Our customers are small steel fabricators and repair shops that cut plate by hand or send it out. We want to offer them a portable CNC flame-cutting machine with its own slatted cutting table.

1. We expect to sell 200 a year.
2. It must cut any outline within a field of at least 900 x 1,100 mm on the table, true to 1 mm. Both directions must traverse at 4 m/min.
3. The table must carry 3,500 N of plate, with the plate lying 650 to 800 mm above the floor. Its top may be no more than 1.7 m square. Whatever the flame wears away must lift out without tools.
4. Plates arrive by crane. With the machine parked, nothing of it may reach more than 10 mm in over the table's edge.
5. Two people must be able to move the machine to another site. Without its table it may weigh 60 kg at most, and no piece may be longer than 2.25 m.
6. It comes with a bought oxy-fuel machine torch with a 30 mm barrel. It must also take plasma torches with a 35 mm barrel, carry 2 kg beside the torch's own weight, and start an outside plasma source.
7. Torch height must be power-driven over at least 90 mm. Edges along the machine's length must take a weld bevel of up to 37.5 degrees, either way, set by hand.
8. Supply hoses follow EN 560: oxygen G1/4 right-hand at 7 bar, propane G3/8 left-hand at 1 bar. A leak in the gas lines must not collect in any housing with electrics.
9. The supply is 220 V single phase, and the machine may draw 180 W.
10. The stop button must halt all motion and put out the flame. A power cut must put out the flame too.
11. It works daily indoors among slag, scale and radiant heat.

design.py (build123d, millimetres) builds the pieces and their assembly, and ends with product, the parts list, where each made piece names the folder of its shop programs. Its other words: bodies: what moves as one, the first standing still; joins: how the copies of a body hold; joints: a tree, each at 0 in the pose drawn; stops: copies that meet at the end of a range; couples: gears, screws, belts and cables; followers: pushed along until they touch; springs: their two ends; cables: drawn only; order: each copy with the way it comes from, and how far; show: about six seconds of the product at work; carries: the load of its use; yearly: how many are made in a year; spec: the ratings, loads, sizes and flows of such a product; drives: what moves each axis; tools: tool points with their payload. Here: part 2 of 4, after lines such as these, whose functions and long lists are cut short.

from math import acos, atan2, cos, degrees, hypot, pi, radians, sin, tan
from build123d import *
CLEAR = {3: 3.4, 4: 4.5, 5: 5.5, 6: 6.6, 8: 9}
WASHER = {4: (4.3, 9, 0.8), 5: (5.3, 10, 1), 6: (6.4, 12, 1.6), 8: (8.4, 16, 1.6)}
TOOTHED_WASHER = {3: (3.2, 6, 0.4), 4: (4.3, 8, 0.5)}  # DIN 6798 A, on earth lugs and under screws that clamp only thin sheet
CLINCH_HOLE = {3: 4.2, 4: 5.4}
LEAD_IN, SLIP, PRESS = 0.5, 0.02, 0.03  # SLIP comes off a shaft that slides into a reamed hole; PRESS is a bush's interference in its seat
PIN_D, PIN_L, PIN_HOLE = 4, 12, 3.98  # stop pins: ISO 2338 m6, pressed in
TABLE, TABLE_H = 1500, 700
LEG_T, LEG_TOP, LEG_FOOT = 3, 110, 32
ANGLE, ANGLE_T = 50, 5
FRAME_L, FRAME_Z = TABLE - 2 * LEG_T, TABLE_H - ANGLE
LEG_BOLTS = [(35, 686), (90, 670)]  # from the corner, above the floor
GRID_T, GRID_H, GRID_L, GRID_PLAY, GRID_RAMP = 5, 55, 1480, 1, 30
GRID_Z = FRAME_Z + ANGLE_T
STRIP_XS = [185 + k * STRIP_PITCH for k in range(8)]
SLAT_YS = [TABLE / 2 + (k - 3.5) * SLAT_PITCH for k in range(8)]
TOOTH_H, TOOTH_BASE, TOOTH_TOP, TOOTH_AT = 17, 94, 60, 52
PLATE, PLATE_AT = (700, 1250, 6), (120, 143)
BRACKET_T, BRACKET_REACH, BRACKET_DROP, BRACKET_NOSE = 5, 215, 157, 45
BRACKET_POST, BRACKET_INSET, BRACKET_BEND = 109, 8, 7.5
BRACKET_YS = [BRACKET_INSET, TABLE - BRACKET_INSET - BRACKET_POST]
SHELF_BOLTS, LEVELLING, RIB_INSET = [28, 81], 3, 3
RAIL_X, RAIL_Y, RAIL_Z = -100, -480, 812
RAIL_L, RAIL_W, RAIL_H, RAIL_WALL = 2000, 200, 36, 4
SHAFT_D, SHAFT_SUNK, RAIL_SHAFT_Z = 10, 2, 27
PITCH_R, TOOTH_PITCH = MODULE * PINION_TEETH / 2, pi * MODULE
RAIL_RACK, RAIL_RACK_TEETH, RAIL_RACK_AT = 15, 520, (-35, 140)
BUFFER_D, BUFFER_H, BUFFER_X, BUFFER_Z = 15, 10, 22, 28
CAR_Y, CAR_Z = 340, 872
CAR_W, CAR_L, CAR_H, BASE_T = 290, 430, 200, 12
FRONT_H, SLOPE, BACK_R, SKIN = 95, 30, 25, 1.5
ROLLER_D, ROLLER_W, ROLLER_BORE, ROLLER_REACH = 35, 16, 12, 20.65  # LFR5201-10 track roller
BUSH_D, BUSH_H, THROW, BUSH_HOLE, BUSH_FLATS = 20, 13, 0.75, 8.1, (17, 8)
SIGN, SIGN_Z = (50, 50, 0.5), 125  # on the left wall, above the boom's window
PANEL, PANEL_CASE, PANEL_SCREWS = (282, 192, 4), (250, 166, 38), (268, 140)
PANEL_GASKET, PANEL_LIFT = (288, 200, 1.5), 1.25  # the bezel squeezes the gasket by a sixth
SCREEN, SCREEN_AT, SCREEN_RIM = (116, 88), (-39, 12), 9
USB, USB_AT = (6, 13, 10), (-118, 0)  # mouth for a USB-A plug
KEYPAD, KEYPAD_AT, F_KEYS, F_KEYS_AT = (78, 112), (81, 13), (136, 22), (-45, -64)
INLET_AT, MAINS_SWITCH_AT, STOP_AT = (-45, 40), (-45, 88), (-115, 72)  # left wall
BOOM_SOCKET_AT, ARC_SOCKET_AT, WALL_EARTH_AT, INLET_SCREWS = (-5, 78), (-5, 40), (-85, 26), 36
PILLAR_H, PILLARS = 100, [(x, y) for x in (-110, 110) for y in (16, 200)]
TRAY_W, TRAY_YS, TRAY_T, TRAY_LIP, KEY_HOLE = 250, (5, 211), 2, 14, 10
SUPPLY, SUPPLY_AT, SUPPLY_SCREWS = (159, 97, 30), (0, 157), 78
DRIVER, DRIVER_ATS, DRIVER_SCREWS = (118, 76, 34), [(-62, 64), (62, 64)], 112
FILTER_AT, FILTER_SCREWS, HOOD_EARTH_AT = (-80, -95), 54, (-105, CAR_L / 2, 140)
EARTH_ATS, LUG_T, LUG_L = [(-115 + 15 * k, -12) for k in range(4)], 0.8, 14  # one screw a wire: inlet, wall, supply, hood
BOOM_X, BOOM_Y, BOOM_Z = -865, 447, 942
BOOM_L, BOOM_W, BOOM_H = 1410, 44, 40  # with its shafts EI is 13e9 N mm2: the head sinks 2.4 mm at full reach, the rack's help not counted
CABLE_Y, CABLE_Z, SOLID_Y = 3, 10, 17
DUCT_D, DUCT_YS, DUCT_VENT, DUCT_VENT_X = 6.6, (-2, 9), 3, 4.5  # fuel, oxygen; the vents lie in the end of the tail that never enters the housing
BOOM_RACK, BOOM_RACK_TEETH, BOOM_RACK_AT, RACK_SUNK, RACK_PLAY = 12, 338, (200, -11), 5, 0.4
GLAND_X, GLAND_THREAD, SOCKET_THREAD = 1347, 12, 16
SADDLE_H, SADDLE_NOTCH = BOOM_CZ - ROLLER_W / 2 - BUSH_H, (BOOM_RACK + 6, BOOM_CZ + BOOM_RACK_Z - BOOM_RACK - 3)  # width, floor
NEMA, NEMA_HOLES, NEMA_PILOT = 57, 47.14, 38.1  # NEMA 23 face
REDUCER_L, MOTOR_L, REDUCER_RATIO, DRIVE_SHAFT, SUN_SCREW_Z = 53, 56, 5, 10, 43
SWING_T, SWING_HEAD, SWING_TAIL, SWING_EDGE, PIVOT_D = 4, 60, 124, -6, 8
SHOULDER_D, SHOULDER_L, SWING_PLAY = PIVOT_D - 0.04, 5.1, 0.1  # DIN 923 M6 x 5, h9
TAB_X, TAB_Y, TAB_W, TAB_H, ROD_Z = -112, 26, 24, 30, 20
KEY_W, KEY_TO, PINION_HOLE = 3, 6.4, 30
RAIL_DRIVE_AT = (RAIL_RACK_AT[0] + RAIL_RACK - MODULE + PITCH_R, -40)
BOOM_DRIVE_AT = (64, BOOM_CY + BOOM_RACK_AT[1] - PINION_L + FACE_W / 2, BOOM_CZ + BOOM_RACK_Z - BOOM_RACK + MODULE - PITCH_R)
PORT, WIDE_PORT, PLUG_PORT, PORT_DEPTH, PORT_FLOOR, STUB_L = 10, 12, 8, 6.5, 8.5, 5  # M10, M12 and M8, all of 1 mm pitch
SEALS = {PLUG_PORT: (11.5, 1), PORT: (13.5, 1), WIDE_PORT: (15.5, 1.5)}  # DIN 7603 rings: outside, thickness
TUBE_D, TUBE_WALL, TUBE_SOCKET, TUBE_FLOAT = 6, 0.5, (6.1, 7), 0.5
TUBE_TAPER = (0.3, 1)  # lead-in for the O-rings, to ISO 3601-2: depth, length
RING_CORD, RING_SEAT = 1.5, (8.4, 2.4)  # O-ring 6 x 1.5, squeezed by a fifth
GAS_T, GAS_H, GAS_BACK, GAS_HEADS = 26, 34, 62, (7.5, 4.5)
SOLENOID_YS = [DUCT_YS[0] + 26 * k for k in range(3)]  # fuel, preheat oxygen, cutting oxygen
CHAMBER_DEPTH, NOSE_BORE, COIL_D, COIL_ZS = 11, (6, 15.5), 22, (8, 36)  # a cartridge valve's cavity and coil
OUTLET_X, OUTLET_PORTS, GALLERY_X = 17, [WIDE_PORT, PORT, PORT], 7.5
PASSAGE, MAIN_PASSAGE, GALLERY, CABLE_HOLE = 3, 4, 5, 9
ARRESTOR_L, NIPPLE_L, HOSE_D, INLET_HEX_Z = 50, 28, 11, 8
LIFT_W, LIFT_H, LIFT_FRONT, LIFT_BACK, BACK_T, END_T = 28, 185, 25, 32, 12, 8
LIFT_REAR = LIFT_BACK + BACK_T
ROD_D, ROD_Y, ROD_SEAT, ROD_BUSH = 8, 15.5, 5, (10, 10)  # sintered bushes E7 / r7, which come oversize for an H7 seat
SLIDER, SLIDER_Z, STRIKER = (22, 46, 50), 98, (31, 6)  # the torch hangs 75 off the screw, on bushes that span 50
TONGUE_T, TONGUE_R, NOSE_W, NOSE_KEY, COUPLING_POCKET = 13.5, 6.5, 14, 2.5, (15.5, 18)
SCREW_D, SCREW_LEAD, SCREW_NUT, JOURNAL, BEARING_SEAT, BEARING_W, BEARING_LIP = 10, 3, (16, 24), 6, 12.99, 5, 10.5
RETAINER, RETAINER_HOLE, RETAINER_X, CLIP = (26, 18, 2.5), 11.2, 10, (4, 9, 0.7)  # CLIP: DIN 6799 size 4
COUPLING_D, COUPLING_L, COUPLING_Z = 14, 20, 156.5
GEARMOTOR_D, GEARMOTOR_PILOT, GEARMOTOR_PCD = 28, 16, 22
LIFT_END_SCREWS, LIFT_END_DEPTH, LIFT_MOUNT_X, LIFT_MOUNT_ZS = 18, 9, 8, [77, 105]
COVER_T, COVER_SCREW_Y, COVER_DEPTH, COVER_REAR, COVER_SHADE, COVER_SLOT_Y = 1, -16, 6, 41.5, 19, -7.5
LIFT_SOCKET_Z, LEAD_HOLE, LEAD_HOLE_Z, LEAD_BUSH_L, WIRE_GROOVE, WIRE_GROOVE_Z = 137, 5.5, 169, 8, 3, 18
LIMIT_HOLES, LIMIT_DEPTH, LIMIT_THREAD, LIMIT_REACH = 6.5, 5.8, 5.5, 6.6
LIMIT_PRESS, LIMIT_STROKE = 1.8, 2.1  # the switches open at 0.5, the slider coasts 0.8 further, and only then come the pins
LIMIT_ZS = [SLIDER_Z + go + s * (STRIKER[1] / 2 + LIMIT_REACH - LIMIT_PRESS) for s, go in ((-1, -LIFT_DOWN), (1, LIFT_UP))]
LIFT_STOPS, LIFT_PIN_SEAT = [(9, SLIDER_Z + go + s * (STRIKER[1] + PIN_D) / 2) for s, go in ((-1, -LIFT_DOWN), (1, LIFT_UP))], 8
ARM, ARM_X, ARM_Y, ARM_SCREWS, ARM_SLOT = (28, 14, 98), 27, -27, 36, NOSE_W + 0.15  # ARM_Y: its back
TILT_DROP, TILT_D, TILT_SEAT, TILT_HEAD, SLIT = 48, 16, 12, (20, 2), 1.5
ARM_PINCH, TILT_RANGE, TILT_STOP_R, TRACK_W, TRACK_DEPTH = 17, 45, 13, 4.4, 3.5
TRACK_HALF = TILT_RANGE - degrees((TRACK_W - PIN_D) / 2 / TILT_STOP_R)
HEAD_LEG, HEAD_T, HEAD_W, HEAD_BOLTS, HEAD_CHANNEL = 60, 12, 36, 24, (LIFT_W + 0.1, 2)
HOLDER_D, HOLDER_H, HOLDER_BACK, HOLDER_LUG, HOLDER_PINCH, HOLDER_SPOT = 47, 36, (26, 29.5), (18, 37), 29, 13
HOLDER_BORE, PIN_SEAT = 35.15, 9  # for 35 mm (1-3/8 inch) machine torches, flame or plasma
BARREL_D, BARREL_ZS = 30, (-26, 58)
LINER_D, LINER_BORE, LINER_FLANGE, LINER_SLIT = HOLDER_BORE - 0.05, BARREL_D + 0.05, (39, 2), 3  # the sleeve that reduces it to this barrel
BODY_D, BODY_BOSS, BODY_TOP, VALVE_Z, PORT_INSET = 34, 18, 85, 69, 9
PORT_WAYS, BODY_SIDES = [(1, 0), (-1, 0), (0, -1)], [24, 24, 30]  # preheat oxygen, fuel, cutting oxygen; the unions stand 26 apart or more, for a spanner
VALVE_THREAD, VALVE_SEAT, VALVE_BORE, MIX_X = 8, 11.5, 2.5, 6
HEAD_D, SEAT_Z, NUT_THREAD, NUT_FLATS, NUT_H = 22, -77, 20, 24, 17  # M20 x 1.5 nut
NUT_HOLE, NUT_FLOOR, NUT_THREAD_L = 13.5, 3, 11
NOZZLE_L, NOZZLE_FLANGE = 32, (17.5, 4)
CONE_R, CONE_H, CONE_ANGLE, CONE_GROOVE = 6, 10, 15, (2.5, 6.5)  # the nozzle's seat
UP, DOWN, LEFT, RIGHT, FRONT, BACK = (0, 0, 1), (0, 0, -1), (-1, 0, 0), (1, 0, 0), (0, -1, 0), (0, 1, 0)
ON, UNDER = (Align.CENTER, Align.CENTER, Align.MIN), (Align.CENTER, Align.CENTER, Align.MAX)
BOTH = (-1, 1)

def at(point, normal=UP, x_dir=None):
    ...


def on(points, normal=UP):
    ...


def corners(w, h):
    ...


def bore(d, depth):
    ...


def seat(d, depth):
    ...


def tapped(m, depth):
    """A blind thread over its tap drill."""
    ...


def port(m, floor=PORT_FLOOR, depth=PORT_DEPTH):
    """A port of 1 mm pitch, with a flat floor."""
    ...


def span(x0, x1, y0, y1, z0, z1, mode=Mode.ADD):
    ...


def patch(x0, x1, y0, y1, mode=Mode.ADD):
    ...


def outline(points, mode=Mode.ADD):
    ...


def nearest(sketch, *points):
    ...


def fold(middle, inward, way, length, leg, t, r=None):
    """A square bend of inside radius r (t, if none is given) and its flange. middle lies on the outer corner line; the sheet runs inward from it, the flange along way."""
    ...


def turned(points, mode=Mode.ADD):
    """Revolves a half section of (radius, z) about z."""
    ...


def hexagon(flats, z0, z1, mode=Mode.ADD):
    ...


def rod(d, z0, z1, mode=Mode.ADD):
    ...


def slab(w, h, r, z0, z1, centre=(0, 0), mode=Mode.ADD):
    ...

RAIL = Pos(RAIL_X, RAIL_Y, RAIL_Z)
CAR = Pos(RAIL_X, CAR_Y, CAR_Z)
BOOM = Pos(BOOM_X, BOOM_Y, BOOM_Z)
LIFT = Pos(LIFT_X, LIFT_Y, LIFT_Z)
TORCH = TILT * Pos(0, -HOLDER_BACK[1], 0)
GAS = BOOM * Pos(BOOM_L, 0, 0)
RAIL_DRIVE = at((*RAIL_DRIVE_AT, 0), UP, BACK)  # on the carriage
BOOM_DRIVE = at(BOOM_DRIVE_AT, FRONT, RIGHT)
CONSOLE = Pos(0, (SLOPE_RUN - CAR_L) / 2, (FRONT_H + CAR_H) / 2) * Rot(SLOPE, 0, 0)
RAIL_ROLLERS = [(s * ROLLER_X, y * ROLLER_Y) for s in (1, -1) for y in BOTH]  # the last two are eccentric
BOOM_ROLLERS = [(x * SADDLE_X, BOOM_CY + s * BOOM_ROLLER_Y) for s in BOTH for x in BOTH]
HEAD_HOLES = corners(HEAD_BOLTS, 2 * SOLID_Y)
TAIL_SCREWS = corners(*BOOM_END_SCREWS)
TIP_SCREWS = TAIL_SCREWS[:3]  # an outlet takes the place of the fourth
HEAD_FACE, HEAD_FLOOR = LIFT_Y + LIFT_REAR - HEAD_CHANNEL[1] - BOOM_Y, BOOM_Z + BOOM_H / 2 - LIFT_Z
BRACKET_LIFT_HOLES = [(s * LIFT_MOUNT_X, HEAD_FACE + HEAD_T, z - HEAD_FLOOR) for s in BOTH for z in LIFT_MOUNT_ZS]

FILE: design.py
def make_head_bracket():
    """An angle over the boom's front edge; the lifter's back lies in the channel of its upright."""
    t, face = HEAD_T, HEAD_FACE
    with BuildPart() as bracket:
        with BuildSketch(Plane.YZ) as section:
            patch(face, face + HEAD_LEG, 0, t)
            patch(face, face + t, t - HEAD_LEG, t)
            fillet(nearest(section, (face + t, 0)), 3)
        extrude(amount=HEAD_W / 2, both=True)
        span(-HEAD_CHANNEL[0] / 2, HEAD_CHANNEL[0] / 2, face, face + HEAD_CHANNEL[1], t - HEAD_LEG, t, Mode.SUBTRACT)
        with on([(*p, t) for p in HEAD_HOLES]):
            bore(CLEAR[4], t)
        with on(BRACKET_LIFT_HOLES, BACK):
            bore(CLEAR[5], t)
    return bracket.part


# ================================================================ gas line
TUBE_OUT = TUBE_SOCKET[1] - TUBE_FLOAT


def make_gas_tube():
    """Keeps the gas off the boom's aluminium; it floats endwise between the blocks. Its tapered ends open the O-rings without cutting them."""
    r, length, (c, run) = TUBE_D / 2, BOOM_L + 2 * TUBE_OUT, TUBE_TAPER
    with BuildPart() as tube:
        turned([(0, 0), (r - c, 0), (r, run), (r, length - run), (r - c, length), (0, length)])
        rod(TUBE_D - 2 * TUBE_WALL, 0, length, Mode.SUBTRACT)
    return tube.part


def end_block(x, screws, depth):
    """Screw holes from the outer face at x, and a socket for each tube, with the seat of an O-ring that the boom's end holds in."""
    outward = RIGHT if x > 0 else LEFT
    with on([(x, *p) for p in screws], outward):
        bore(CLEAR[4], GAS_T)
        bore(*GAS_HEADS)
    with on([(0, y, 0) for y in DUCT_YS], -Vector(outward)):
        seat(*RING_SEAT)
        bore(*TUBE_SOCKET)
        bore(MAIN_PASSAGE, depth)


def make_inlet_block():
    """Closes the boom's tail, where the supply hoses hang clear of the table: fuel comes in from below, oxygen from behind."""
    x, (fuel_y, oxygen_y), past = -GAS_T / 2, DUCT_YS, MAIN_PASSAGE / 2 + 1
    with BuildPart() as block:
        with BuildSketch(Plane.YZ):
            RectangleRounded(BOOM_W, BOOM_H, 1.5)
        extrude(amount=-GAS_T)
        end_block(-GAS_T, TAIL_SCREWS, past - x)
        with on([(x, fuel_y, -BOOM_H / 2)], DOWN):
            port(WIDE_PORT)
            bore(MAIN_PASSAGE, BOOM_H / 2)
        with on([(x, BOOM_W / 2, 0)], BACK):
            port(PORT)
            bore(MAIN_PASSAGE, BOOM_W / 2 - oxygen_y)
        with on([(-GAS_T, CABLE_Y, CABLE_Z)], LEFT):
            port(SOCKET_THREAD, 11.5, 8.5)  # for the GX16 socket
            bore(CABLE_HOLE, GAS_T)
    return block.part


def make_gas_block():
    """Closes the boom's tip. Each gas comes in at the nose of a cartridge valve and leaves its chamber upward; a gallery feeds both oxygen valves."""
    with BuildPart() as block:
        with BuildSketch(Plane.YZ):
            with Locations(((GAS_BACK - BOOM_W / 2) / 2, 0)):
                RectangleRounded(GAS_BACK + BOOM_W / 2, GAS_H, 1.5)
        extrude(amount=GAS_T)
        end_block(GAS_T, TIP_SCREWS, GALLERY_X + GALLERY / 2)
        with on([(GAS_T, y, 0) for y in SOLENOID_YS], RIGHT):
            port(WIDE_PORT, CHAMBER_DEPTH)
            bore(*NOSE_BORE)
            bore(MAIN_PASSAGE, GAS_T - GALLERY_X + 1)
        for y, m in zip(SOLENOID_YS, OUTLET_PORTS):
            with on([(OUTLET_X, y, GAS_H / 2)]):
                port(m)
                bore(PASSAGE, GAS_H / 2 - PASSAGE)
        with on([(GALLERY_X, GAS_BACK, 0)], BACK):
            port(PLUG_PORT, PORT_DEPTH + 1.5)
            bore(GALLERY, GAS_BACK - DUCT_YS[1])
    return block.part


# ================================================================ torch lifter
END_ZS = [END_T / 2, LIFT_H - END_T / 2]
COVER_HOLES = [*[(COVER_SCREW_Y, z) for z in END_ZS], ((LIFT_BACK + COVER_REAR) / 2, LIFT_H / 2)]
GEARMOTOR_HOLES = [(GEARMOTOR_PCD / 2 * cos(a), GEARMOTOR_PCD / 2 * sin(a)) for a in (radians(45 + 90 * k) for k in range(4))]
RETAINER_HOLES = [(s * RETAINER_X, 0) for s in BOTH]
ARM_HOLE_ZS = [s * ARM_SCREWS / 2 for s in BOTH]


def make_lifter_back():
    """The switches' wires lie in its groove, under the switches and out of the slider's way."""
    with BuildPart() as back:
        span(-LIFT_W / 2, LIFT_W / 2, LIFT_BACK, LIFT_REAR, 0, LIFT_H)
        with BuildSketch(Plane.XZ.offset(-LIFT_BACK)):
            with Locations((0, (WIRE_GROOVE_Z + LEAD_HOLE_Z) / 2)):
                SlotCenterToCenter(LEAD_HOLE_Z - WIRE_GROOVE_Z, WIRE_GROOVE, rotation=90)
        extrude(amount=-WIRE_GROOVE, mode=Mode.SUBTRACT)
        holes = {
            CLEAR[3]: [(s * LIFT_END_SCREWS / 2, z) for s in BOTH for z in END_ZS],
            5: [(s * LIFT_MOUNT_X, z) for s in BOTH for z in LIFT_MOUNT_ZS],
            8: [(0, LIFT_SOCKET_Z)],  # M8 x 1 for the four-pin socket
            LEAD_HOLE: [(0, LEAD_HOLE_Z)],
        }
        for d, points in holes.items():
            with on([(x, LIFT_BACK, z) for x, z in points], FRONT):
                bore(d, BACK_T)
        with on([(s * LIMIT_HOLES / 2, LIFT_BACK, z) for s in BOTH for z in LIMIT_ZS], FRONT):
            tapped(2, LIMIT_THREAD)
        with on([(x, LIFT_BACK, z) for x, z in LIFT_STOPS], FRONT):
            pin_seat(LIFT_PIN_SEAT)
        for s in BOTH:
            with on([(s * LIFT_W / 2, *COVER_HOLES[2])], (s, 0, 0)):
                tapped(3, COVER_DEPTH)
    return back.part


def pin_seat(depth):
    """A stop pin's reamed hole over its drill."""
    seat(PIN_HOLE, depth)
    bore(3.8, depth + 1.3)


def lifter_end(inner, way):
    """End plate with the rods' seats in its face at z = inner."""
    with BuildSketch() as plan:
        patch(-LIFT_W / 2, LIFT_W / 2, -LIFT_FRONT, LIFT_BACK)
        fillet(plan.vertices().group_by(Axis.Y)[0], 2)
    extrude(plan.sketch, END_T)
    with on([(0, s * ROD_Y, inner) for s in BOTH], way):
        seat(ROD_D + SLIP, ROD_SEAT)
    with on([(s * LIFT_END_SCREWS / 2, LIFT_BACK, END_T / 2) for s in BOTH], BACK):
        tapped(3, LIFT_END_DEPTH)
    for s in BOTH:
        with on([(s * LIFT_W / 2, COVER_SCREW_Y, END_T / 2)], (s, 0, 0)):
            tapped(3, COVER_DEPTH)


def make_lifter_foot():
    with BuildPart() as foot:
        lifter_end(END_T, UP)
        with on([(0, 0, END_T)]):
            seat(BEARING_SEAT, BEARING_W)  # bearing 686, pressed in
            bore(BEARING_LIP, END_T)
        with on([(*p, END_T) for p in RETAINER_HOLES]):
            bore(CLEAR[3], END_T)
    return foot.part


def make_bearing_retainer():
    """Holds the bearing's outer ring down when the torch is driven onto the work; a clip holds the screw in the inner ring."""
    with BuildPart() as retainer:
        slab(*RETAINER[:2], 3, 0, RETAINER[2])
        for d, points in ((RETAINER_HOLE, [(0, 0)]), (3, RETAINER_HOLES)):
            with on([(*p, RETAINER[2]) for p in points]):
                bore(d, RETAINER[2])
    return retainer.part


def make_lifter_top():
    with BuildPart() as top:
        lifter_end(0, DOWN)
        with on([(0, 0, END_T)]):
            seat(GEARMOTOR_PILOT + 0.1, END_T)
        with on([(*p, END_T) for p in GEARMOTOR_HOLES]):
            bore(CLEAR[3], END_T)
    return top.part


def make_lifter_rod():
    with BuildPart() as guide:
        rod(ROD_D, 0, LIFT_H - 2 * (END_T - ROD_SEAT) - 0.2)
    return guide.part


def make_lifter_cover():
    """Left side and front; the front reaches on past the corner, and shades the slider's slot from the flame."""
    t, x, y = COVER_T, -LIFT_W / 2 - COVER_T, -LIFT_FRONT - COVER_T
    with BuildPart() as cover:
        span(x, x + t, y + 2 * t, COVER_REAR, 0, LIFT_H)
        fold((x, y, LIFT_H / 2), BACK, RIGHT, LIFT_H, COVER_SHADE - x, t)
        with on([(x, *p) for p in COVER_HOLES], LEFT):
            bore(CLEAR[3], t)
    return cover.part


def make_side_cover():
    """Right side, with the slot for the slider's tongue."""
    with BuildPart() as cover:
        with BuildSketch(Plane.YZ.offset(LIFT_W / 2)) as flat:
            patch(0.5 - LIFT_FRONT, COVER_REAR, 0, LIFT_H)
            patch(-LIFT_FRONT, COVER_SLOT_Y, END_T + 1, LIFT_H - END_T - 1, Mode.SUBTRACT)
            fillet(nearest(flat, (COVER_SLOT_Y, END_T), (COVER_SLOT_Y, LIFT_H - END_T)), 2)
            with Locations(*COVER_HOLES):
                Circle(CLEAR[3] / 2, mode=Mode.SUBTRACT)
        extrude(amount=COVER_T)
    return cover.part


def make_slider():
    """The tongue leaves at the side, and its nose keys the torch arm; the striker at the back works both limit switches and meets the stop pins."""
    w, l, h = SLIDER
    right, behind, nose = ARM_X + NOSE_W / 2, TONGUE_T - l / 2, ARM_Y - NOSE_KEY
    with BuildPart() as slider:
        with BuildSketch(Plane.XY.offset(-h / 2)) as plan:
            patch(-w / 2, w / 2, -l / 2, STRIKER[0])
            patch(0, right, -l / 2, behind)
            patch(right - NOSE_W, right, nose, behind)
            fillet(nearest(plan, (w / 2, behind)), TONGUE_R)
        extrude(amount=h)
        for z0, z1 in ((-h / 2, -STRIKER[1] / 2), (STRIKER[1] / 2, h / 2)):
            span(-w, w, l / 2, l, z0, z1, Mode.SUBTRACT)
        with on([(0, 0, -h / 2)], DOWN):
            seat(SCREW_NUT[0] - PRESS, SCREW_NUT[1])
            bore(SCREW_D + 1, h)
        with on([(0, 0, h / 2)]):
            bore(*COUPLING_POCKET)
        for z, way in ((-h / 2, DOWN), (h / 2, UP)):
            with on([(0, s * ROD_Y, z) for s in BOTH], way):
                seat(ROD_BUSH[0], h)
        with on([(ARM_X, behind, z) for z in ARM_HOLE_ZS], BACK):
            bore(CLEAR[5], behind - nose)
    return slider.part


def make_coupling():
    r, c = COUPLING_D / 2, LEAD_IN
    with BuildPart() as coupling:
        turned([(0, 0), (r - c, 0), (r, c), (r, COUPLING_L - c), (r - c, COUPLING_L), (0, COUPLING_L)])
        for z, way in ((0, DOWN), (COUPLING_L, UP)):
            with on([(0, 0, z)], way):
                seat(JOURNAL, COUPLING_L)
        with on([(r, 0, COUPLING_L * k / 4) for k in (1, 3)], RIGHT):
            bore(3, r)
    return coupling.part


def make_torch_arm():
    """Origin on the tilt axis, in the front face. The slot in its back takes the slider's nose. Slit below the bore, so that the pinch screw locks the tilt."""
    w, t, h = ARM
    top = TILT_DROP + SLIDER[2] / 2
    with BuildPart() as arm:
        with BuildSketch(Plane.XZ):
            with Locations((0, top - h / 2)):
                RectangleRounded(w, h, 2)
        extrude(amount=-t)
        span(-ARM_SLOT / 2, ARM_SLOT / 2, t - NOSE_KEY, t, top - h, top, Mode.SUBTRACT)
        with on([(0, t, 0)], BACK):
            bore(TILT_HEAD[0] + 1, NOSE_KEY)
            bore(TILT_D, t)
        with on([(0, t, TILT_DROP + z) for z in ARM_HOLE_ZS], BACK):
            bore(5, t)
        with on([(w / 2, t / 2, -ARM_PINCH)], RIGHT):
            bore(5, w)
            bore(CLEAR[5], w / 2)
        span(-SLIT / 2, SLIT / 2, 0, t, top - h, 0, Mode.SUBTRACT)
        with BuildSketch(Plane.XZ):  # the stop pin's track
            SlotArc(Edge.make_circle(TILT_STOP_R, start_angle=90 - TRACK_HALF, end_angle=90 + TRACK_HALF), TRACK_W)
        extrude(amount=TRACK_DEPTH, dir=BACK, mode=Mode.SUBTRACT)
    return arm.part


def make_tilt_pin():
    """Its knurled end is pressed into the holder as far as the shoulder, at z = 0"""
    p, j, r, c = (TILT_SEAT + 0.03) / 2, (TILT_D - 0.04) / 2, TILT_HEAD[0] / 2, LEAD_IN
    z = ARM[1] - NOSE_KEY + 0.1
    top = z + TILT_HEAD[1]
    with BuildPart() as pin:
        turned([(0, -10), (p - c, -10), (p, c - 10), (p, 0), (j - c, 0), (j, c), (j, z), (r, z), (r, top - c), (r - c, top), (0, top)])
    return pin.part


def make_torch_holder():
    h = HOLDER_H
    with BuildPart() as holder:
        with BuildSketch(Plane.XY.offset(-h / 2)) as plan:
            Circle(HOLDER_D / 2)
            patch(-HOLDER_BACK[0] / 2, HOLDER_BACK[0] / 2, 0, HOLDER_BACK[1])
            patch(-HOLDER_LUG[0] / 2, HOLDER_LUG[0] / 2, -HOLDER_LUG[1], 0)
            fillet([v for v in plan.vertices() if abs(hypot(v.X, v.Y) - HOLDER_D / 2) < 0.01 and abs(v.Y) > 1], 7)
            fillet(plan.vertices().group_by(Axis.Y)[0], 2)
        extrude(amount=h)
        with on([(0, 0, h / 2)]):
            seat(HOLDER_BORE, h)
        with on([(0, HOLDER_BACK[1], 0)], BACK):
            seat(TILT_SEAT, HOLDER_BACK[1])
        with on([(0, HOLDER_BACK[1], TILT_STOP_R)], BACK):
            pin_seat(PIN_SEAT)
        with on([(HOLDER_D / 2, -HOLDER_PINCH, 0)], RIGHT):
            bore(6, HOLDER_D)
            bore(CLEAR[6], HOLDER_D / 2)
            bore(HOLDER_SPOT, (HOLDER_D - HOLDER_LUG[0]) / 2 + 1)
        span(-SLIT / 2, SLIT / 2, -HOLDER_LUG[1], 0, -h / 2, h / 2, Mode.SUBTRACT)
    return holder.part


def make_torch_sleeve():
    """Split, so that the holder squeezes it onto the barrel; it hangs by its flange, and is left out for a 35 mm torch."""
    r, f, z, c = LINER_D / 2, LINER_FLANGE[0] / 2, HOLDER_H / 2, LEAD_IN
    top = z + LINER_FLANGE[1]
    with BuildPart() as sleeve:
        turned([(0, -z), (r - c, -z), (r, c - z), (r, z), (f, z), (f, top), (0, top)])
        with on([(0, 0, top)]):
            seat(LINER_BORE, top + z)
        span(-LINER_SLIT / 2, LINER_SLIT / 2, -f, 0, -z, top, Mode.SUBTRACT)
    return sleeve.part


# ================================================================ standard parts
def screw_shank(m, length):
    c = min(0.12 * m, 0.6)
    turned([(0, 0), (m / 2, 0), (m / 2, c - length), (m / 2 - c, -length), (0, -length)])


def cap_screw(m, length):
    d, key = {2: (3.8, 1.5), 3: (5.5, 2.5), 4: (7, 3), 5: (8.5, 4), 6: (10, 5), 8: (13, 6)}[m]
    with BuildPart() as screw:
        screw_shank(m, length)
        turned([(0, 0), (d / 2, 0), (d / 2, 0.9 * m), (d / 2 - 0.1 * m, m), (0, m)])
        hexagon(key, 0.45 * m, m, Mode.SUBTRACT)
    return screw.part


def button_screw(m, length):
    d, h, key = {3: (5.7, 1.65, 2), 4: (7.6, 2.2, 2.5), 5: (9.5, 2.75, 3)}[m]
    with BuildPart() as screw:
        screw_shank(m, length)
        with BuildSketch(Plane.XZ):
            with BuildLine():
                Polyline((0.22 * d, h), (0, h), (0, 0), (d / 2, 0), (d / 2, 0.15 * h))
                ThreePointArc((d / 2, 0.15 * h), (0.38 * d, 0.68 * h), (0.22 * d, h))
            make_face()
        revolve(axis=Axis.Z)
        hexagon(key, 0.4 * h, h, Mode.SUBTRACT)
    return screw.part


def sunk_screw(m, length):
    with BuildPart() as screw:
        screw_shank(m, length)
        Cone(m / 2, 1.12 * m, 0.62 * m, align=UNDER)
        hexagon(0.6 * m, -0.44 * m, 0, Mode.SUBTRACT)
    return screw.part


def hex_head(m, h):
    flats = {4: 7, 5: 8, 6: 10, 8: 13}[m]
    hexagon(flats, 0, h)
    r, c = flats / 2, 0.08 * flats
    turned([(0, 0), (r - 0.01, 0), (r + c, c), (r + c, h - c), (r - 0.01, h), (0, h)], Mode.INTERSECT)


def hex_bolt(m, length):
    with BuildPart() as bolt:
        hex_head(m, {6: 4, 8: 5.3}[m])
        screw_shank(m, length)
    return bolt.part


def hex_nut(m):
    h = {4: 3.2, 5: 4.7, 6: 5.2, 8: 6.8}[m]
    with BuildPart() as nut:
        hex_head(m, h)
        rod(m, 0, h, Mode.SUBTRACT)
    return nut.part


def set_screw(m, length):
    with BuildPart() as screw:
        screw_shank(m, length)
        hexagon(m / 2, -0.39 * length, 0, Mode.SUBTRACT)
    return screw.part


def ring(inner, outer, h):
    with BuildPart() as washer:
        rod(outer, 0, h)
        rod(inner, 0, h, Mode.SUBTRACT)
    return washer.part


def port_seal(m):
    return ring(m + 0.2, *SEALS[m])


def make_tube_ring():
    with BuildPart() as o_ring:
        Torus((TUBE_D + RING_CORD) / 2, RING_CORD / 2)
    return o_ring.part


def make_screw_clip():
    groove, d, t = CLIP
    with BuildPart() as clip:
        rod(d, 0, t)
        rod(groove, 0, t, Mode.SUBTRACT)
        span(0, d, -0.42 * groove, 0.42 * groove, 0, t, Mode.SUBTRACT)
    return clip.part


def clinch_nut(m):
    d, h = {3: (6.3, 1.5), 4: (7.9, 2)}[m]
    with BuildPart() as nut:
        turned([(m / 2, -0.9), (CLINCH_HOLE[m] / 2, -0.9), (CLINCH_HOLE[m] / 2, 0), (d / 2, 0), (d / 2, h), (m / 2, h)])
    return nut.part


def dowel_pin(d, length):
    r, c = d / 2, d / 10
    with BuildPart() as dowel:
        turned([(0, 0), (r - c, 0), (r, c), (r, length - c), (r - c, length), (0, length)])
    return dowel.part


def make_screw_bearing():
    """Outer ring and shields of a 686."""
    with BuildPart() as bearing:
        turned([(6.5, 0), (6.5, 5), (5.5, 5), (5.5, 4.7), (4.15, 4.7), (4.15, 0.3), (5.5, 0.3), (5.5, 0)])
    return bearing.part


def make_shoulder_screw():
    """DIN 923 M6 x 5; the shoulder passes through the swing plate and its shim."""
    z = SHOULDER_L
    with BuildPart() as screw:
        screw_shank(6, 9)
        turned([(0, 0), (SHOULDER_D / 2, 0), (SHOULDER_D / 2, z), (6.5, z), (6.5, z + 2.6), (6, z + 3.1), (0, z + 3.1)])
        span(-7, 7, -0.8, 0.8, z + 1.6, z + 4, Mode.SUBTRACT)
    return screw.part


def hex_spacer(m, flats, h):
    with BuildPart() as spacer:
        hexagon(flats, 0, h)
        screw_shank(m, 2 * m)
        rod(m, max(h - 10, 1), h, Mode.SUBTRACT)
    return spacer.part


def panel_nut(m, flats):
    with BuildPart() as nut:
        hexagon(flats, 0, 3)
        rod(m, 0, 3, Mode.SUBTRACT)
    return nut.part


def make_buffer():
    with BuildPart() as buffer:
        rod(BUFFER_D, 0, BUFFER_H)
        fillet(buffer.edges().sort_by(Axis.Z)[-1], 1)
        screw_shank(4, 5)
    return buffer.part


def make_lead_bush():
    with BuildPart() as bush:
        turned([(2, -LEAD_BUSH_L), (2.77, -LEAD_BUSH_L), (2.77, 0), (4, 0), (4, 1), (2, 1)])
    return bush.part


def make_gland():
    with BuildPart() as gland:
        turned([(0, -8), (6, -8), (6, 5.5), (8.4, 5.5), (8.4, 16), (6, 22), (0, 22)])
        hexagon(15, 0, 3.5)
        rod(6.5, -8, 22, Mode.SUBTRACT)
    return gland.part


# ================================================================ bought units
def make_roller_hub():
    return ring(ROLLER_BORE, 18, ROLLER_W)


def make_roller():
    with BuildPart() as roller:
        with BuildSketch(Plane.XZ):
            patch(9.05, ROLLER_D / 2, 0.2, ROLLER_W - 0.2)
            with Locations((ROLLER_REACH, ROLLER_W / 2)):
                Circle(SHAFT_D / 2 + 0.01, mode=Mode.SUBTRACT)
        revolve(axis=Axis.Z)
    return roller.part


def make_reducer():
    """Output face at z = 0, motor face on top."""
    with BuildPart() as case:
        slab(NEMA, NEMA, 4, 0, 12)
        slab(NEMA, NEMA, 4, REDUCER_L - 12, REDUCER_L)
        rod(NEMA - 1, 0, REDUCER_L)
        rod(NEMA_PILOT, -3, 0)
        turned([(0, -3), (6.05, -3), (6.05, 12), (21, 12), (21, 34), (10, 34), (10, REDUCER_L - 2), (NEMA_PILOT / 2 + 0.05, REDUCER_L - 2), (NEMA_PILOT / 2 + 0.05, REDUCER_L), (0, REDUCER_L)], Mode.SUBTRACT)
        for z, way in ((0, DOWN), (REDUCER_L, UP)):
            with on([(*p, z) for p in corners(NEMA_HOLES, NEMA_HOLES)], way):
                bore(4, 10)
        with on([(0, NEMA / 2, SUN_SCREW_Z)], BACK):
            bore(5, NEMA / 2)
    return case.part


def make_reducer_output():
    """Keyed shaft and planet carrier."""
    s = (DRIVE_SHAFT - SLIP) / 2
    with BuildPart() as output:
        turned([(0, -34), (s - 0.5, -34), (s, -33.5), (s, -SWING_T), (6, -SWING_T), (6, 12.1), (20, 12.1), (20, 33.9), (5, 33.9), (5, 20), (0, 20)])
        span(DRIVE_SHAFT / 2 - 1.8, s, -KEY_W / 2, KEY_W / 2, -26, -6, Mode.SUBTRACT)
    return output.part


def make_key():
    with BuildPart() as key:
        span(DRIVE_SHAFT / 2 - 1.8, DRIVE_SHAFT / 2 + 1.2, -KEY_W / 2, KEY_W / 2, -26, -6)
    return key.part


def make_reducer_sun():
    """Sun wheel; a set screw holds it on the flat of the motor shaft."""
    with BuildPart() as sun:
        turned([(0, 20.1), (4.9, 20.1), (4.9, 34.1), (9.9, 34.1), (9.9, 48), (3.185, 48), (3.185, 31), (0, 31)])
        with on([(0, 10, SUN_SCREW_Z)], BACK):
            bore(4, 10)
    return sun.part


def make_stepper():
    with BuildPart() as motor:
        slab(NEMA, NEMA, 4, 0, MOTOR_L)
        with Locations(*[(x, y, 5) for x, y in corners(NEMA - 2, NEMA - 2)]):
            Box(17, 17, MOTOR_L, align=ON, mode=Mode.SUBTRACT)
        rod(NEMA_PILOT, -1.6, 0)
        span(-NEMA / 2 - 6, -NEMA / 2, -8, 8, MOTOR_L - 12, MOTOR_L - 3)  # four-pin plug
        turned([(0, -2), (3.2, -2), (3.2, 8), (17.8, 8), (17.8, 46), (3.2, 46), (3.2, 53), (0, 53)], Mode.SUBTRACT)
        with on([(*p, 5) for p in corners(NEMA_HOLES, NEMA_HOLES)]):
            bore(5.1, 5)
    return motor.part


def make_stepper_rotor():
    with BuildPart() as rotor:
        rod(6.35, -21, 52.9)
        rod(35, 8.1, 45.9)
        span(-3, 3, 2.7, 4, -21, -5, Mode.SUBTRACT)
    return rotor.part


def make_controller():
    """Bezel and case, with the bezel's back at z = 0. It is screwed on from the front, and comes out on its leads."""
    w, h, t = PANEL
    with BuildPart() as case:
        slab(w, h, 6, 0, t)
        chamfer(case.edges().group_by(Axis.Z)[-1], 1.5)
        slab(*PANEL_CASE[:2], 3, -PANEL_CASE[2], 0)
        slab(SCREEN[0] + 2 * SCREEN_RIM, SCREEN[1] + 2 * SCREEN_RIM, 5, t, t + 1.5, SCREEN_AT)
        chamfer(case.edges().group_by(Axis.Z)[-1], 1)
        slab(*SCREEN, 2, t - 3, t + 1.5, SCREEN_AT, Mode.SUBTRACT)
        for size, centre in ((KEYPAD, KEYPAD_AT), (F_KEYS, F_KEYS_AT)):
            slab(*size, 2, t - 1, t, centre, Mode.SUBTRACT)
        with Locations((*USB_AT, t)):
            Box(*USB, align=UNDER, mode=Mode.SUBTRACT)
        with on([(*p, t) for p in corners(*PANEL_SCREWS)]):
            bore(CLEAR[4], t)
        span(-115, 115, PANEL_CASE[1] / 2 - 10, PANEL_CASE[1] / 2, -PANEL_CASE[2], 14 - PANEL_CASE[2], Mode.SUBTRACT)
        for x in (-90, -30, 30, 90):  # pluggable terminals
            span(x - 18, x + 18, PANEL_CASE[1] / 2 - 10, PANEL_CASE[1] / 2, -PANEL_CASE[2], 10 - PANEL_CASE[2])
    return case.part


def make_display():
    with BuildPart() as glass:
        slab(*SCREEN, 2, PANEL[2] - 3, PANEL[2] - 1.5)
    return glass.part


def key_field(size, columns, rows):
    w, h = size[0] / columns, size[1] / rows
    with BuildPart() as keys:
        slab(*size, 2, PANEL[2] - 1, PANEL[2])
        with BuildSketch(Plane.XY.offset(PANEL[2])):
            with GridLocations(w, h, columns, rows):
                RectangleRounded(w - 4, min(h - 4, 14), 2)
        extrude(amount=1.2)
    return keys.part


def panel_button(d, h):
    with BuildPart() as button:
        rod(d, PANEL[2], PANEL[2] + h)
        fillet(button.edges().sort_by(Axis.Z)[-1], 2)
    return button.part


def make_supply():
    w, l, h = SUPPLY
    with BuildPart() as supply:
        Box(w, l, h, align=ON)
        span(-w / 2, 15 - w / 2, -l / 2 + 2, l / 2 - 2, 8, h, Mode.SUBTRACT)
        span(-w / 2 + 1, 14 - w / 2, -35, 35, 8, 20)  # terminal strip
        span(-w / 2, 15 - w / 2, 2 - l / 2, l / 2 - 2, 20, 22)  # its insulating cover; the wires enter from above
        with Locations((8, 0, h)), GridLocations(10, 42, 12, 2):
            Box(4, 34, 2, mode=Mode.SUBTRACT)
        with on([(s * SUPPLY_SCREWS / 2, 0, 0) for s in BOTH], DOWN):
            bore(3, 5)
    return supply.part


def make_driver():
    w, l, h = DRIVER
    with BuildPart() as driver:
        Box(w, l, 3, align=ON)
        span(-50, 50, 10 - l / 2, l / 2, 3, h)
        for x in (-27, 27):  # signal plug, power and motor plug
            span(x - 16, x + 16, -l / 2, 10 - l / 2, 12, 26)
        with Locations((0, 5, h)), GridLocations(8, 0, 11, 1):
            Box(4, l - 20, 6, mode=Mode.SUBTRACT)
        with on([(s * DRIVER_SCREWS / 2, 0, 3) for s in BOTH]):
            bore(CLEAR[3], 3)
    return driver.part


def make_filter():
    with BuildPart() as can:
        slab(14, 64, 5, 0, 1)
        slab(35, 44, 3, 0, 29)
        with Locations((0, 0, 20)), GridLocations(20, 50, 2, 2):
            Box(6.3, 8, 0.8)
        with on([(0, s * FILTER_SCREWS / 2, 1) for s in BOTH]):
            bore(CLEAR[4], 1)
    return can.part


def make_inlet():
    with BuildPart() as inlet:
        slab(44, 34, 5, 0, 3)
        slab(27, 31, 1, -20, 0)
        slab(24, 16, 3, -14, 3, (0, 5), Mode.SUBTRACT)
        span(-11, 11, -13, -6, 3, 4)  # fuse drawer
        with Locations((-7, 3, -14), (0, 7, -14), (7, 3, -14)):
            Box(2, 4, 26)
        with on([(s * INLET_SCREWS / 2, 0, 3) for s in BOTH]):
            bore(CLEAR[3], 3)
    return inlet.part


def make_mains_switch():
    with BuildPart() as switch:
        span(-10.5, 10.5, -7.5, 7.5, 0, 2)
        span(-9.5, 9.5, -6.35, 6.35, -11, 0)
        with Locations((0, 0, -11)), GridLocations(7, 0, 2, 1):
            Box(0.8, 4.8, 6.1, align=UNDER)
        with BuildSketch(Plane.XZ):
            outline([(-8.3, 2), (8.3, 2), (8.3, 5.1), (-8.3, 2.5)])
        extrude(amount=5, both=True)
    return switch.part


def make_stop_button():
    with BuildPart() as button:
        turned([(0, -34), (10, -34), (10, -10), (11, -10), (11, 0), (14, 0), (14, 4), (8, 6), (8, 12), (16, 12), (16, 18), (12, 22), (0, 23)])
        with Locations((0, 0, -34)), GridLocations(8, 8, 2, 2):
            Box(0.8, 4.8, 6, align=UNDER)
    return button.part


def round_socket(m, pins):
    """Circular socket with its thread m on both sides of the flange."""
    with BuildPart() as socket:
        turned([(0, -11), (m / 2 - 2, -11), (m / 2 - 2, -7), (m / 2, -7), (m / 2, 0), (m / 2 + 1.2, 0), (m / 2 + 1.2, 2), (m / 2, 2), (m / 2, 8), (m / 2 - 1.5, 8), (m / 2 - 1.5, 3), (0, 3)])
        with Locations((0, 0, 3)), PolarLocations(m / 6, pins):
            Cylinder(m / 20, 4, align=ON)
    return socket.part


def round_plug(m):
    with BuildPart() as plug:
        turned([(m / 2, 3), (m / 2 + 1.2, 3), (m / 2 + 1.2, 12), (m / 2 - 0.5, 12), (m / 2 - 0.5, 22), (m / 4 + 1, 28), (0, 28), (0, 8), (m / 2, 8)])
    return plug.part


def make_hand_sign():
    with BuildPart() as sign:
        slab(*SIGN[:2], 3, 0, SIGN[2])
    return sign.part


def make_earth_lug():
    with BuildPart() as lug:
        rod(9, 0, LUG_T)
        span(-2.5, 2.5, 0, LUG_L, 0, LUG_T)
        span(-2.5, 2.5, 8, LUG_L, 0, 4)
        rod(4.3, 0, LUG_T, Mode.SUBTRACT)
    return lug.part


def make_gearmotor():
    r = GEARMOTOR_D / 2
    with BuildPart() as motor:
        turned([(3.05, -2), (GEARMOTOR_PILOT / 2, -2), (GEARMOTOR_PILOT / 2, 0), (r, 0), (r, 26), (r - 0.5, 26), (r - 0.5, 62), (r - 2, 64), (5, 64), (5, 66), (0, 66), (0, 14), (6.1, 14), (6.1, 8), (3.05, 8)])
        with on([(*p, 0) for p in GEARMOTOR_HOLES], DOWN):
            bore(3, 6)
        with Locations((0, 8, 64)), GridLocations(8, 0, 2, 1):
            Box(2.8, 0.5, 4, align=ON)
    return motor.part


def make_gearmotor_shaft():
    j = (JOURNAL - SLIP) / 2
    with BuildPart() as shaft:
        turned([(0, -18), (j - 0.4, -18), (j, -17.6), (j, 8.05), (6, 8.05), (6, 13.95), (0, 13.95)])
        span(2.5, 4, -3, 3, -18, -8, Mode.SUBTRACT)
    return shaft.part


def make_lead_screw():
    """Tr10 x 3, bought with its ends machined: k5 and a clip's groove for the bearing, a flat for the coupling. The thread is drawn plain"""
    j, s, r, top = (JOURNAL + 0.006) / 2, (JOURNAL - SLIP) / 2, SCREW_D / 2, COUPLING_Z + COUPLING_L / 2 - 0.5
    with BuildPart() as screw:
        turned([(0, 0.5), (j - 0.4, 0.5), (j, 0.9), (j, END_T), (4, END_T), (4, END_T + 1), (r, END_T + 2), (r, COUPLING_Z), (s, COUPLING_Z), (s, top - 0.4), (s - 0.4, top), (0, top)])
        low, high = END_T - BEARING_W - CLIP[2] - 0.05, END_T - BEARING_W
        turned([(CLIP[0] / 2, low), (r, low), (r, high), (CLIP[0] / 2, high)], Mode.SUBTRACT)
        span(2.5, 4, -3, 3, COUPLING_Z + 1, top, Mode.SUBTRACT)
    return screw.part


def make_limit_switch():
    """Origin between its screws, in the face that lies on the back plate; the plunger points up."""
    with BuildPart() as switch:
        span(-6.4, 6.4, -LIMIT_DEPTH, 0, -2.5, 4)
        with Locations((0, -LIMIT_DEPTH / 2, -2.5)):
            with GridLocations(5.08, 0, 3, 1):
                Box(0.9, 1.6, 3.5, align=UNDER)
        with on([(s * LIMIT_HOLES / 2, 0, 0) for s in BOTH], BACK):
            bore(2.2, LIMIT_DEPTH)
        with on([(0, -LIMIT_DEPTH / 2, 4)]):
            bore(2.1, 2.5 + LIMIT_STROKE)
    return switch.part


def make_limit_plunger():
    with BuildPart() as plunger:
        with Locations((0, -LIMIT_DEPTH / 2, 1.5)):
            Cylinder(1, LIMIT_REACH - 1.5, align=ON)
    return plunger.part


def port_stub(m):
    """A fitting's thread, and its plain part in the sealing ring."""
    rod(m, -STUB_L, SEALS[m][1])

def hose_union(z, notched):
    """Union nut and crimped ferrule; the hose lies over the barbs. A notch marks the fuel's left-hand nut."""
    r = HOSE_D / 2
    raised = lambda points: [(u, z + v) for u, v in points]
    turned(raised([(0, 0), (5, 0), (5, 17), (3.2, 17), *[p for v in (20, 24) for p in ((3.2, v), (3.8, v))], (3, NIPPLE_L), (0, NIPPLE_L)]))
    hexagon(14, z + 7, z + 16)
    turned(raised([(3, 16), (r, 16), (r + 0.8, 17), (r + 0.8, NIPPLE_L), (r, NIPPLE_L), (r, 17), (3, 17)]))
    if notched:
        turned(raised([(7.2, 11.5), (9, 10), (9, 13)]), Mode.SUBTRACT)


def make_nipple(notched=False):
    with BuildPart() as nipple:
        port_stub(PORT)
        hexagon(14, SEALS[PORT][1], 6)
        hose_union(0, notched)
        rod(MAIN_PASSAGE, -STUB_L, NIPPLE_L, Mode.SUBTRACT)
    return nipple.part


def make_arrestor(m, notched=False):
    """With the torch hose's union on top. Its check valve and flame trap are drawn as a plain passage"""
    with BuildPart() as arrestor:
        port_stub(m)
        hexagon(16, SEALS[m][1], 10)
        turned([(0, 10), (7.9, 10), (7.9, ARRESTOR_L), (5, ARRESTOR_L + 3), (0, ARRESTOR_L + 3)])
        hose_union(ARRESTOR_L, notched)
        rod(MAIN_PASSAGE, -STUB_L, ARRESTOR_L + NIPPLE_L, Mode.SUBTRACT)
    return arrestor.part


def hose_connection(m, d, length):
    """EN 560: an outside thread and a 45 degree seat for the nut and ball tail of a made-up supply hose."""
    top = INLET_HEX_Z + length
    with BuildPart() as connection:
        port_stub(m)
        hexagon(17, SEALS[m][1], INLET_HEX_Z)
        turned([(0, INLET_HEX_Z), (d / 2, INLET_HEX_Z), (d / 2, top - 1), (d / 2 - 1, top), (0, top)])
        turned([(0, -STUB_L), (MAIN_PASSAGE / 2, -STUB_L), (MAIN_PASSAGE / 2, top - (d / 2 - 4) / tan(radians(22.5))), (d / 2 - 2, top), (0, top)], Mode.SUBTRACT)
    return connection.part


def make_gallery_plug():
    t = SEALS[PLUG_PORT][1]
    with BuildPart() as plug:
        port_stub(PLUG_PORT)
        rod(12, t, t + 3)
        hexagon(4, t - 1, t + 3, Mode.SUBTRACT)
    return plug.part


def make_solenoid_valve():
    """A cartridge with its own seat: it may come tight at any angle, and its coil turns on the stem. Drawn open, without plunger and nose ring"""
    nose, (low, high) = -NOSE_BORE[1] + 0.5, COIL_ZS
    with BuildPart() as valve:
        port_stub(WIDE_PORT)
        rod(8, 0.2 - CHAMBER_DEPTH, 0)
        rod(NOSE_BORE[0] - SLIP, nose, 0)
        hexagon(16, SEALS[WIDE_PORT][1], low)
        turned([(0, low), (COIL_D / 2, low), (COIL_D / 2, high - 1), (COIL_D / 2 - 1, high), (0, high)])
        hexagon(13, high, high + 4)
        span(-4, 4, 0, COIL_D / 2 + 3, low + 10, high - 10)  # the leads' outlet
        rod(PASSAGE, nose, OUTLET_X - GAS_T + PASSAGE / 2, Mode.SUBTRACT)
        with Locations((0, 0, OUTLET_X - GAS_T)):
            Cylinder(PASSAGE / 2, 8, rotation=(90, 0, 0), mode=Mode.SUBTRACT)
    return valve.part


# ---------------------------------------------------------------- the torch, bought whole; its injector and tubes are drawn as plain passages
TORCH_PORT_ATS = [(u * (side - PORT_INSET), v * (side - PORT_INSET), BODY_TOP) for (u, v), side in zip(PORT_WAYS, BODY_SIDES)]
VALVE_ATS = [((u * side, v * side, VALVE_Z), (u, v, 0)) for (u, v), side in zip(PORT_WAYS, BODY_SIDES)]


def cone(z):
    """The seat's radius so far above its mouth, and that height."""
    return (CONE_R - z * tan(radians(CONE_ANGLE)), z)


def make_valve_body():
    """Each hose port drops into a valve chamber; from the seat a passage runs inward and down."""
    low = BARREL_ZS[1]
    with BuildPart() as body:
        with BuildSketch(Plane.XY.offset(low)):
            Circle(BODY_D / 2)
            for (u, v), side in zip(PORT_WAYS, BODY_SIDES):
                with Locations((u * side / 2, v * side / 2)):
                    RectangleRounded(side, BODY_BOSS, 2, rotation=90 * v)
        extrude(amount=BODY_TOP - low)
        with on(TORCH_PORT_ATS):
            port(PORT)
            bore(PASSAGE, BODY_TOP - VALVE_Z)
        for (place, way), side, outlet in zip(VALVE_ATS, BODY_SIDES, (MIX_X, MIX_X, 0)):
            with on([place], way):
                port(VALVE_THREAD, VALVE_SEAT)
                bore(VALVE_BORE, side - outlet)
            with on([(way[0] * outlet, way[1] * outlet, low)], DOWN):
                bore(PASSAGE, VALVE_Z + 2 - low)
    return body.part


def make_barrel():
    """Fuel and preheat oxygen meet in the ring at its top; the cutting oxygen goes down the middle."""
    low, high = BARREL_ZS
    with BuildPart() as barrel:
        rod(BARREL_D, low, high)
        turned([(MIX_X - 2, high), (MIX_X + 2, high), (MIX_X + 2, high - 4), (MIX_X - 2, high - 4)], Mode.SUBTRACT)
        with on([(x, 0, high) for x in (0, MIX_X)]):
            bore(PASSAGE, high - low)
    return barrel.part


def make_torch_head():
    """The nozzle's two cones seat in it, above and below the mixed gas."""
    t, r, z, top = NUT_THREAD / 2, HEAD_D / 2, SEAT_Z + 0.5, BARREL_ZS[0]
    with BuildPart() as head:
        turned([(0, z), (t - 1.2, z), (t, z + 1.2), (t, z + NUT_THREAD_L), (r, z + NUT_THREAD_L + 1), (r, top - 7), (BARREL_D / 2, top), (0, top)])
        turned([(u, SEAT_Z + v) for u, v in ((0, 0), cone(0), cone(CONE_H + 1), (0, CONE_H + 1))], Mode.SUBTRACT)
        for x, floor in ((0, CONE_H), (MIX_X, CONE_GROOVE[0] + 0.5)):
            with on([(x, 0, top)]):
                bore(PASSAGE, top - SEAT_Z - floor)
    return head.part


def make_nozzle_nut():
    """Its shoulder, at z = 0, presses the nozzle's cones into their seat."""
    with BuildPart() as nut:
        hexagon(NUT_FLATS, -NUT_FLOOR, NUT_H - NUT_FLOOR)
        with on([(0, 0, NUT_H - NUT_FLOOR)]):
            bore(NUT_THREAD, NUT_H - NUT_FLOOR)
            bore(NUT_HOLE, NUT_H)
    return nut.part


def make_valve_bonnet():
    with BuildPart() as bonnet:
        rod(VALVE_THREAD, -5.5, 0)
        hexagon(12, 0, 7)
        rod(4, -5.5, 7, Mode.SUBTRACT)
    return bonnet.part


def make_valve_spindle():
    """Drawn shut, with the needle on the edge of its seat."""
    with BuildPart() as spindle:
        turned([(0, -VALVE_SEAT - 1.5), (0.5, -VALVE_SEAT - 1.5), (2, 1.5 - VALVE_SEAT), (2, 9), (8, 9), (9, 10), (9, 15), (7, 17), (0, 17)])
        with Locations((0, 0, 9)), PolarLocations(10, 8):
            Cylinder(2, 8, align=ON, mode=Mode.SUBTRACT)
    return spindle.part


def make_nozzle():
    """Top of the flange at z = 0: cutting oxygen in the middle, six preheat holes from the groove between the cones."""
    (d, t), (low, high) = NOZZLE_FLANGE, CONE_GROOVE
    with BuildPart() as nozzle:
        turned([(0.7, CONE_H), cone(CONE_H), cone(high), (2.4, high), (2.4, low), cone(low), cone(0), (d / 2, 0), (d / 2, -t), (6.6, -t), (6.6, -16), (4.8, -NOZZLE_L), (0.7, -NOZZLE_L)])
        with Locations((0, 0, low)), PolarLocations(3.2, 6):
            bore(1.4, NOZZLE_L + low)
    return nozzle.part


# ================================================================ where the copies stand
def spots(frame, points, normal=UP, z=None):
    return [frame * at(p if z is None else (*p, z), normal) for p in points]


def pinion_turn(along, tooth_at):
    """Turns a pinion, so far along its rack, to meet the gaps."""
    return Rot(0, 0, tooth_at + degrees((along - TOOTH_PITCH / 2) % TOOTH_PITCH / PITCH_R))


WORLD = Location()
SIDES = [Pos(TABLE / 2, TABLE / 2, 0) * Rot(0, 0, 90 * k) * Pos(-TABLE / 2, -TABLE / 2, 0) for k in range(4)]  # front, right, back, left
SIDE_BOLTS = [(x, z) for u, z in LEG_BOLTS for x in (u, TABLE - u)]
DRIVES = [CAR * RAIL_DRIVE, CAR * BOOM_DRIVE]
GEARBOXES = [d * Pos(0, 0, SWING_T) for d in DRIVES]
MOTORS = [g * Pos(0, 0, REDUCER_L) for g in GEARBOXES]
MOTOR_CASES = [m * Rot(0, 0, turn) for m, turn in zip(MOTORS, (0, -90))]  # the rail motor's plug faces the front and the boom motor's upward, where their leads have room to bend
PINION_TURNS = [pinion_turn(CAR_Y + RAIL_DRIVE_AT[1] - RAIL_Y - RAIL_RACK_AT[1], 90), pinion_turn(RAIL_X + BOOM_DRIVE_AT[0] - BOOM_X - BOOM_RACK_AT[0], 90)]
SPRING_AXES = [d * at((TAB_X, TAB_Y, ROD_Z), BACK) for d in DRIVES]
SCREW_AXES = [CAR * at((*p, -BASE_T), DOWN, BACK) for p in RAIL_ROLLERS] + [CAR * at((*p, SADDLE_H), UP, RIGHT) for p in BOOM_ROLLERS]
ECCENTRIC = [2, 3, 6, 7]
BUSH_AXES = [p * Pos(THROW * (k in ECCENTRIC), 0, 0) for k, p in enumerate(SCREW_AXES)]
ROLLER_AXES = [p * Pos(0, 0, BUSH_H) for p in BUSH_AXES]
RAIL_ENDS = [RAIL * at((0, 0, 0), FRONT, RIGHT), RAIL * at((0, RAIL_L, 0), BACK, LEFT)]
TAIL_SOCKET = BOOM * at((-GAS_T, CABLE_Y, CABLE_Z), LEFT, BACK)
ON_WALL = lambda p, depth=0: CAR * at((-CAR_W / 2 + depth, *p), LEFT, FRONT)
IN_WALL = lambda p: CAR * at((-CAR_W / 2 + SKIN, *p), RIGHT, BACK)
INLET_HOLES = [(INLET_AT[0] + s * INLET_SCREWS / 2, INLET_AT[1]) for s in BOTH]
PANEL_AT = CAR * CONSOLE * Pos(0, 0, PANEL_LIFT)
EARTH_STUDS = [IN_WALL(WALL_EARTH_AT), CAR * Pos(0, -SKIN, 0) * at(HOOD_EARTH_AT, FRONT, DOWN)]
EARTH_SEATS = [CAR * Pos(*p) * Rot(0, 0, 180) for p in EARTH_ATS] + EARTH_STUDS
EARTH_STACK = LUG_T + TOOTHED_WASHER[4][2]
TRAY_Z = PILLAR_H + TRAY_T
LIMITS = [LIFT * Pos(0, LIFT_BACK, z) * Rot(0, turn, 0) for z, turn in zip(LIMIT_ZS, (0, 180))]
VALVES = [TORCH * at(*p) for p in VALVE_ATS]
TORCH_PORTS = spots(TORCH, TORCH_PORT_ATS)
SOLENOIDS = [GAS * at((GAS_T, y, 0), RIGHT, BACK) for y in SOLENOID_YS]
GAS_OUTLETS = spots(GAS, [(OUTLET_X, y, GAS_H / 2) for y in SOLENOID_YS])
GALLERY_MOUTH = GAS * at((GALLERY_X, GAS_BACK, 0), BACK)
FUEL_INLET = BOOM * at((-GAS_T / 2, DUCT_YS[0], -BOOM_H / 2), DOWN, BACK)
OXYGEN_INLET = BOOM * at((-GAS_T / 2, BOOM_W / 2, 0), BACK, UP)
LIFT_SOCKET = LIFT * at((0, LIFT_REAR, LIFT_SOCKET_Z), BACK)

PLACES = {
    "Frame side": [s * Pos(TABLE / 2, LEG_T, FRAME_Z) for s in SIDES],
    "Leg": SIDES,
    "Rail bracket": [Pos(0, y, RAIL_Z) for y in BRACKET_YS],
    "Bracket rib": [at((0, y + BRACKET_POST - RIB_INSET, RAIL_Z), FRONT, RIGHT) for y in BRACKET_YS],
    "Leg bolt": [s * at((x, 0, z), FRONT) for s in SIDES[:3] for x, z in SIDE_BOLTS],
    "Bracket bolt": [SIDES[3] * at((x, -BRACKET_T - WASHER[8][2], z), FRONT) for x, z in SIDE_BOLTS],
    "Bracket washer": [SIDES[3] * at((x, -BRACKET_T, z), FRONT) for x, z in SIDE_BOLTS],
    "Leg nut": [s * at((x, LEG_T + ANGLE_T, z), BACK) for s in SIDES for x, z in SIDE_BOLTS],
    "Cross strip": [at((x - GRID_T / 2, 0, GRID_Z), RIGHT, BACK) for x in STRIP_XS],
    "Slat": [at((0, y + GRID_T / 2, GRID_Z), FRONT, RIGHT) for y in SLAT_YS],
    "Work plate": [Pos(*PLATE_AT, GRID_Z + GRID_H + TOOTH_H)],
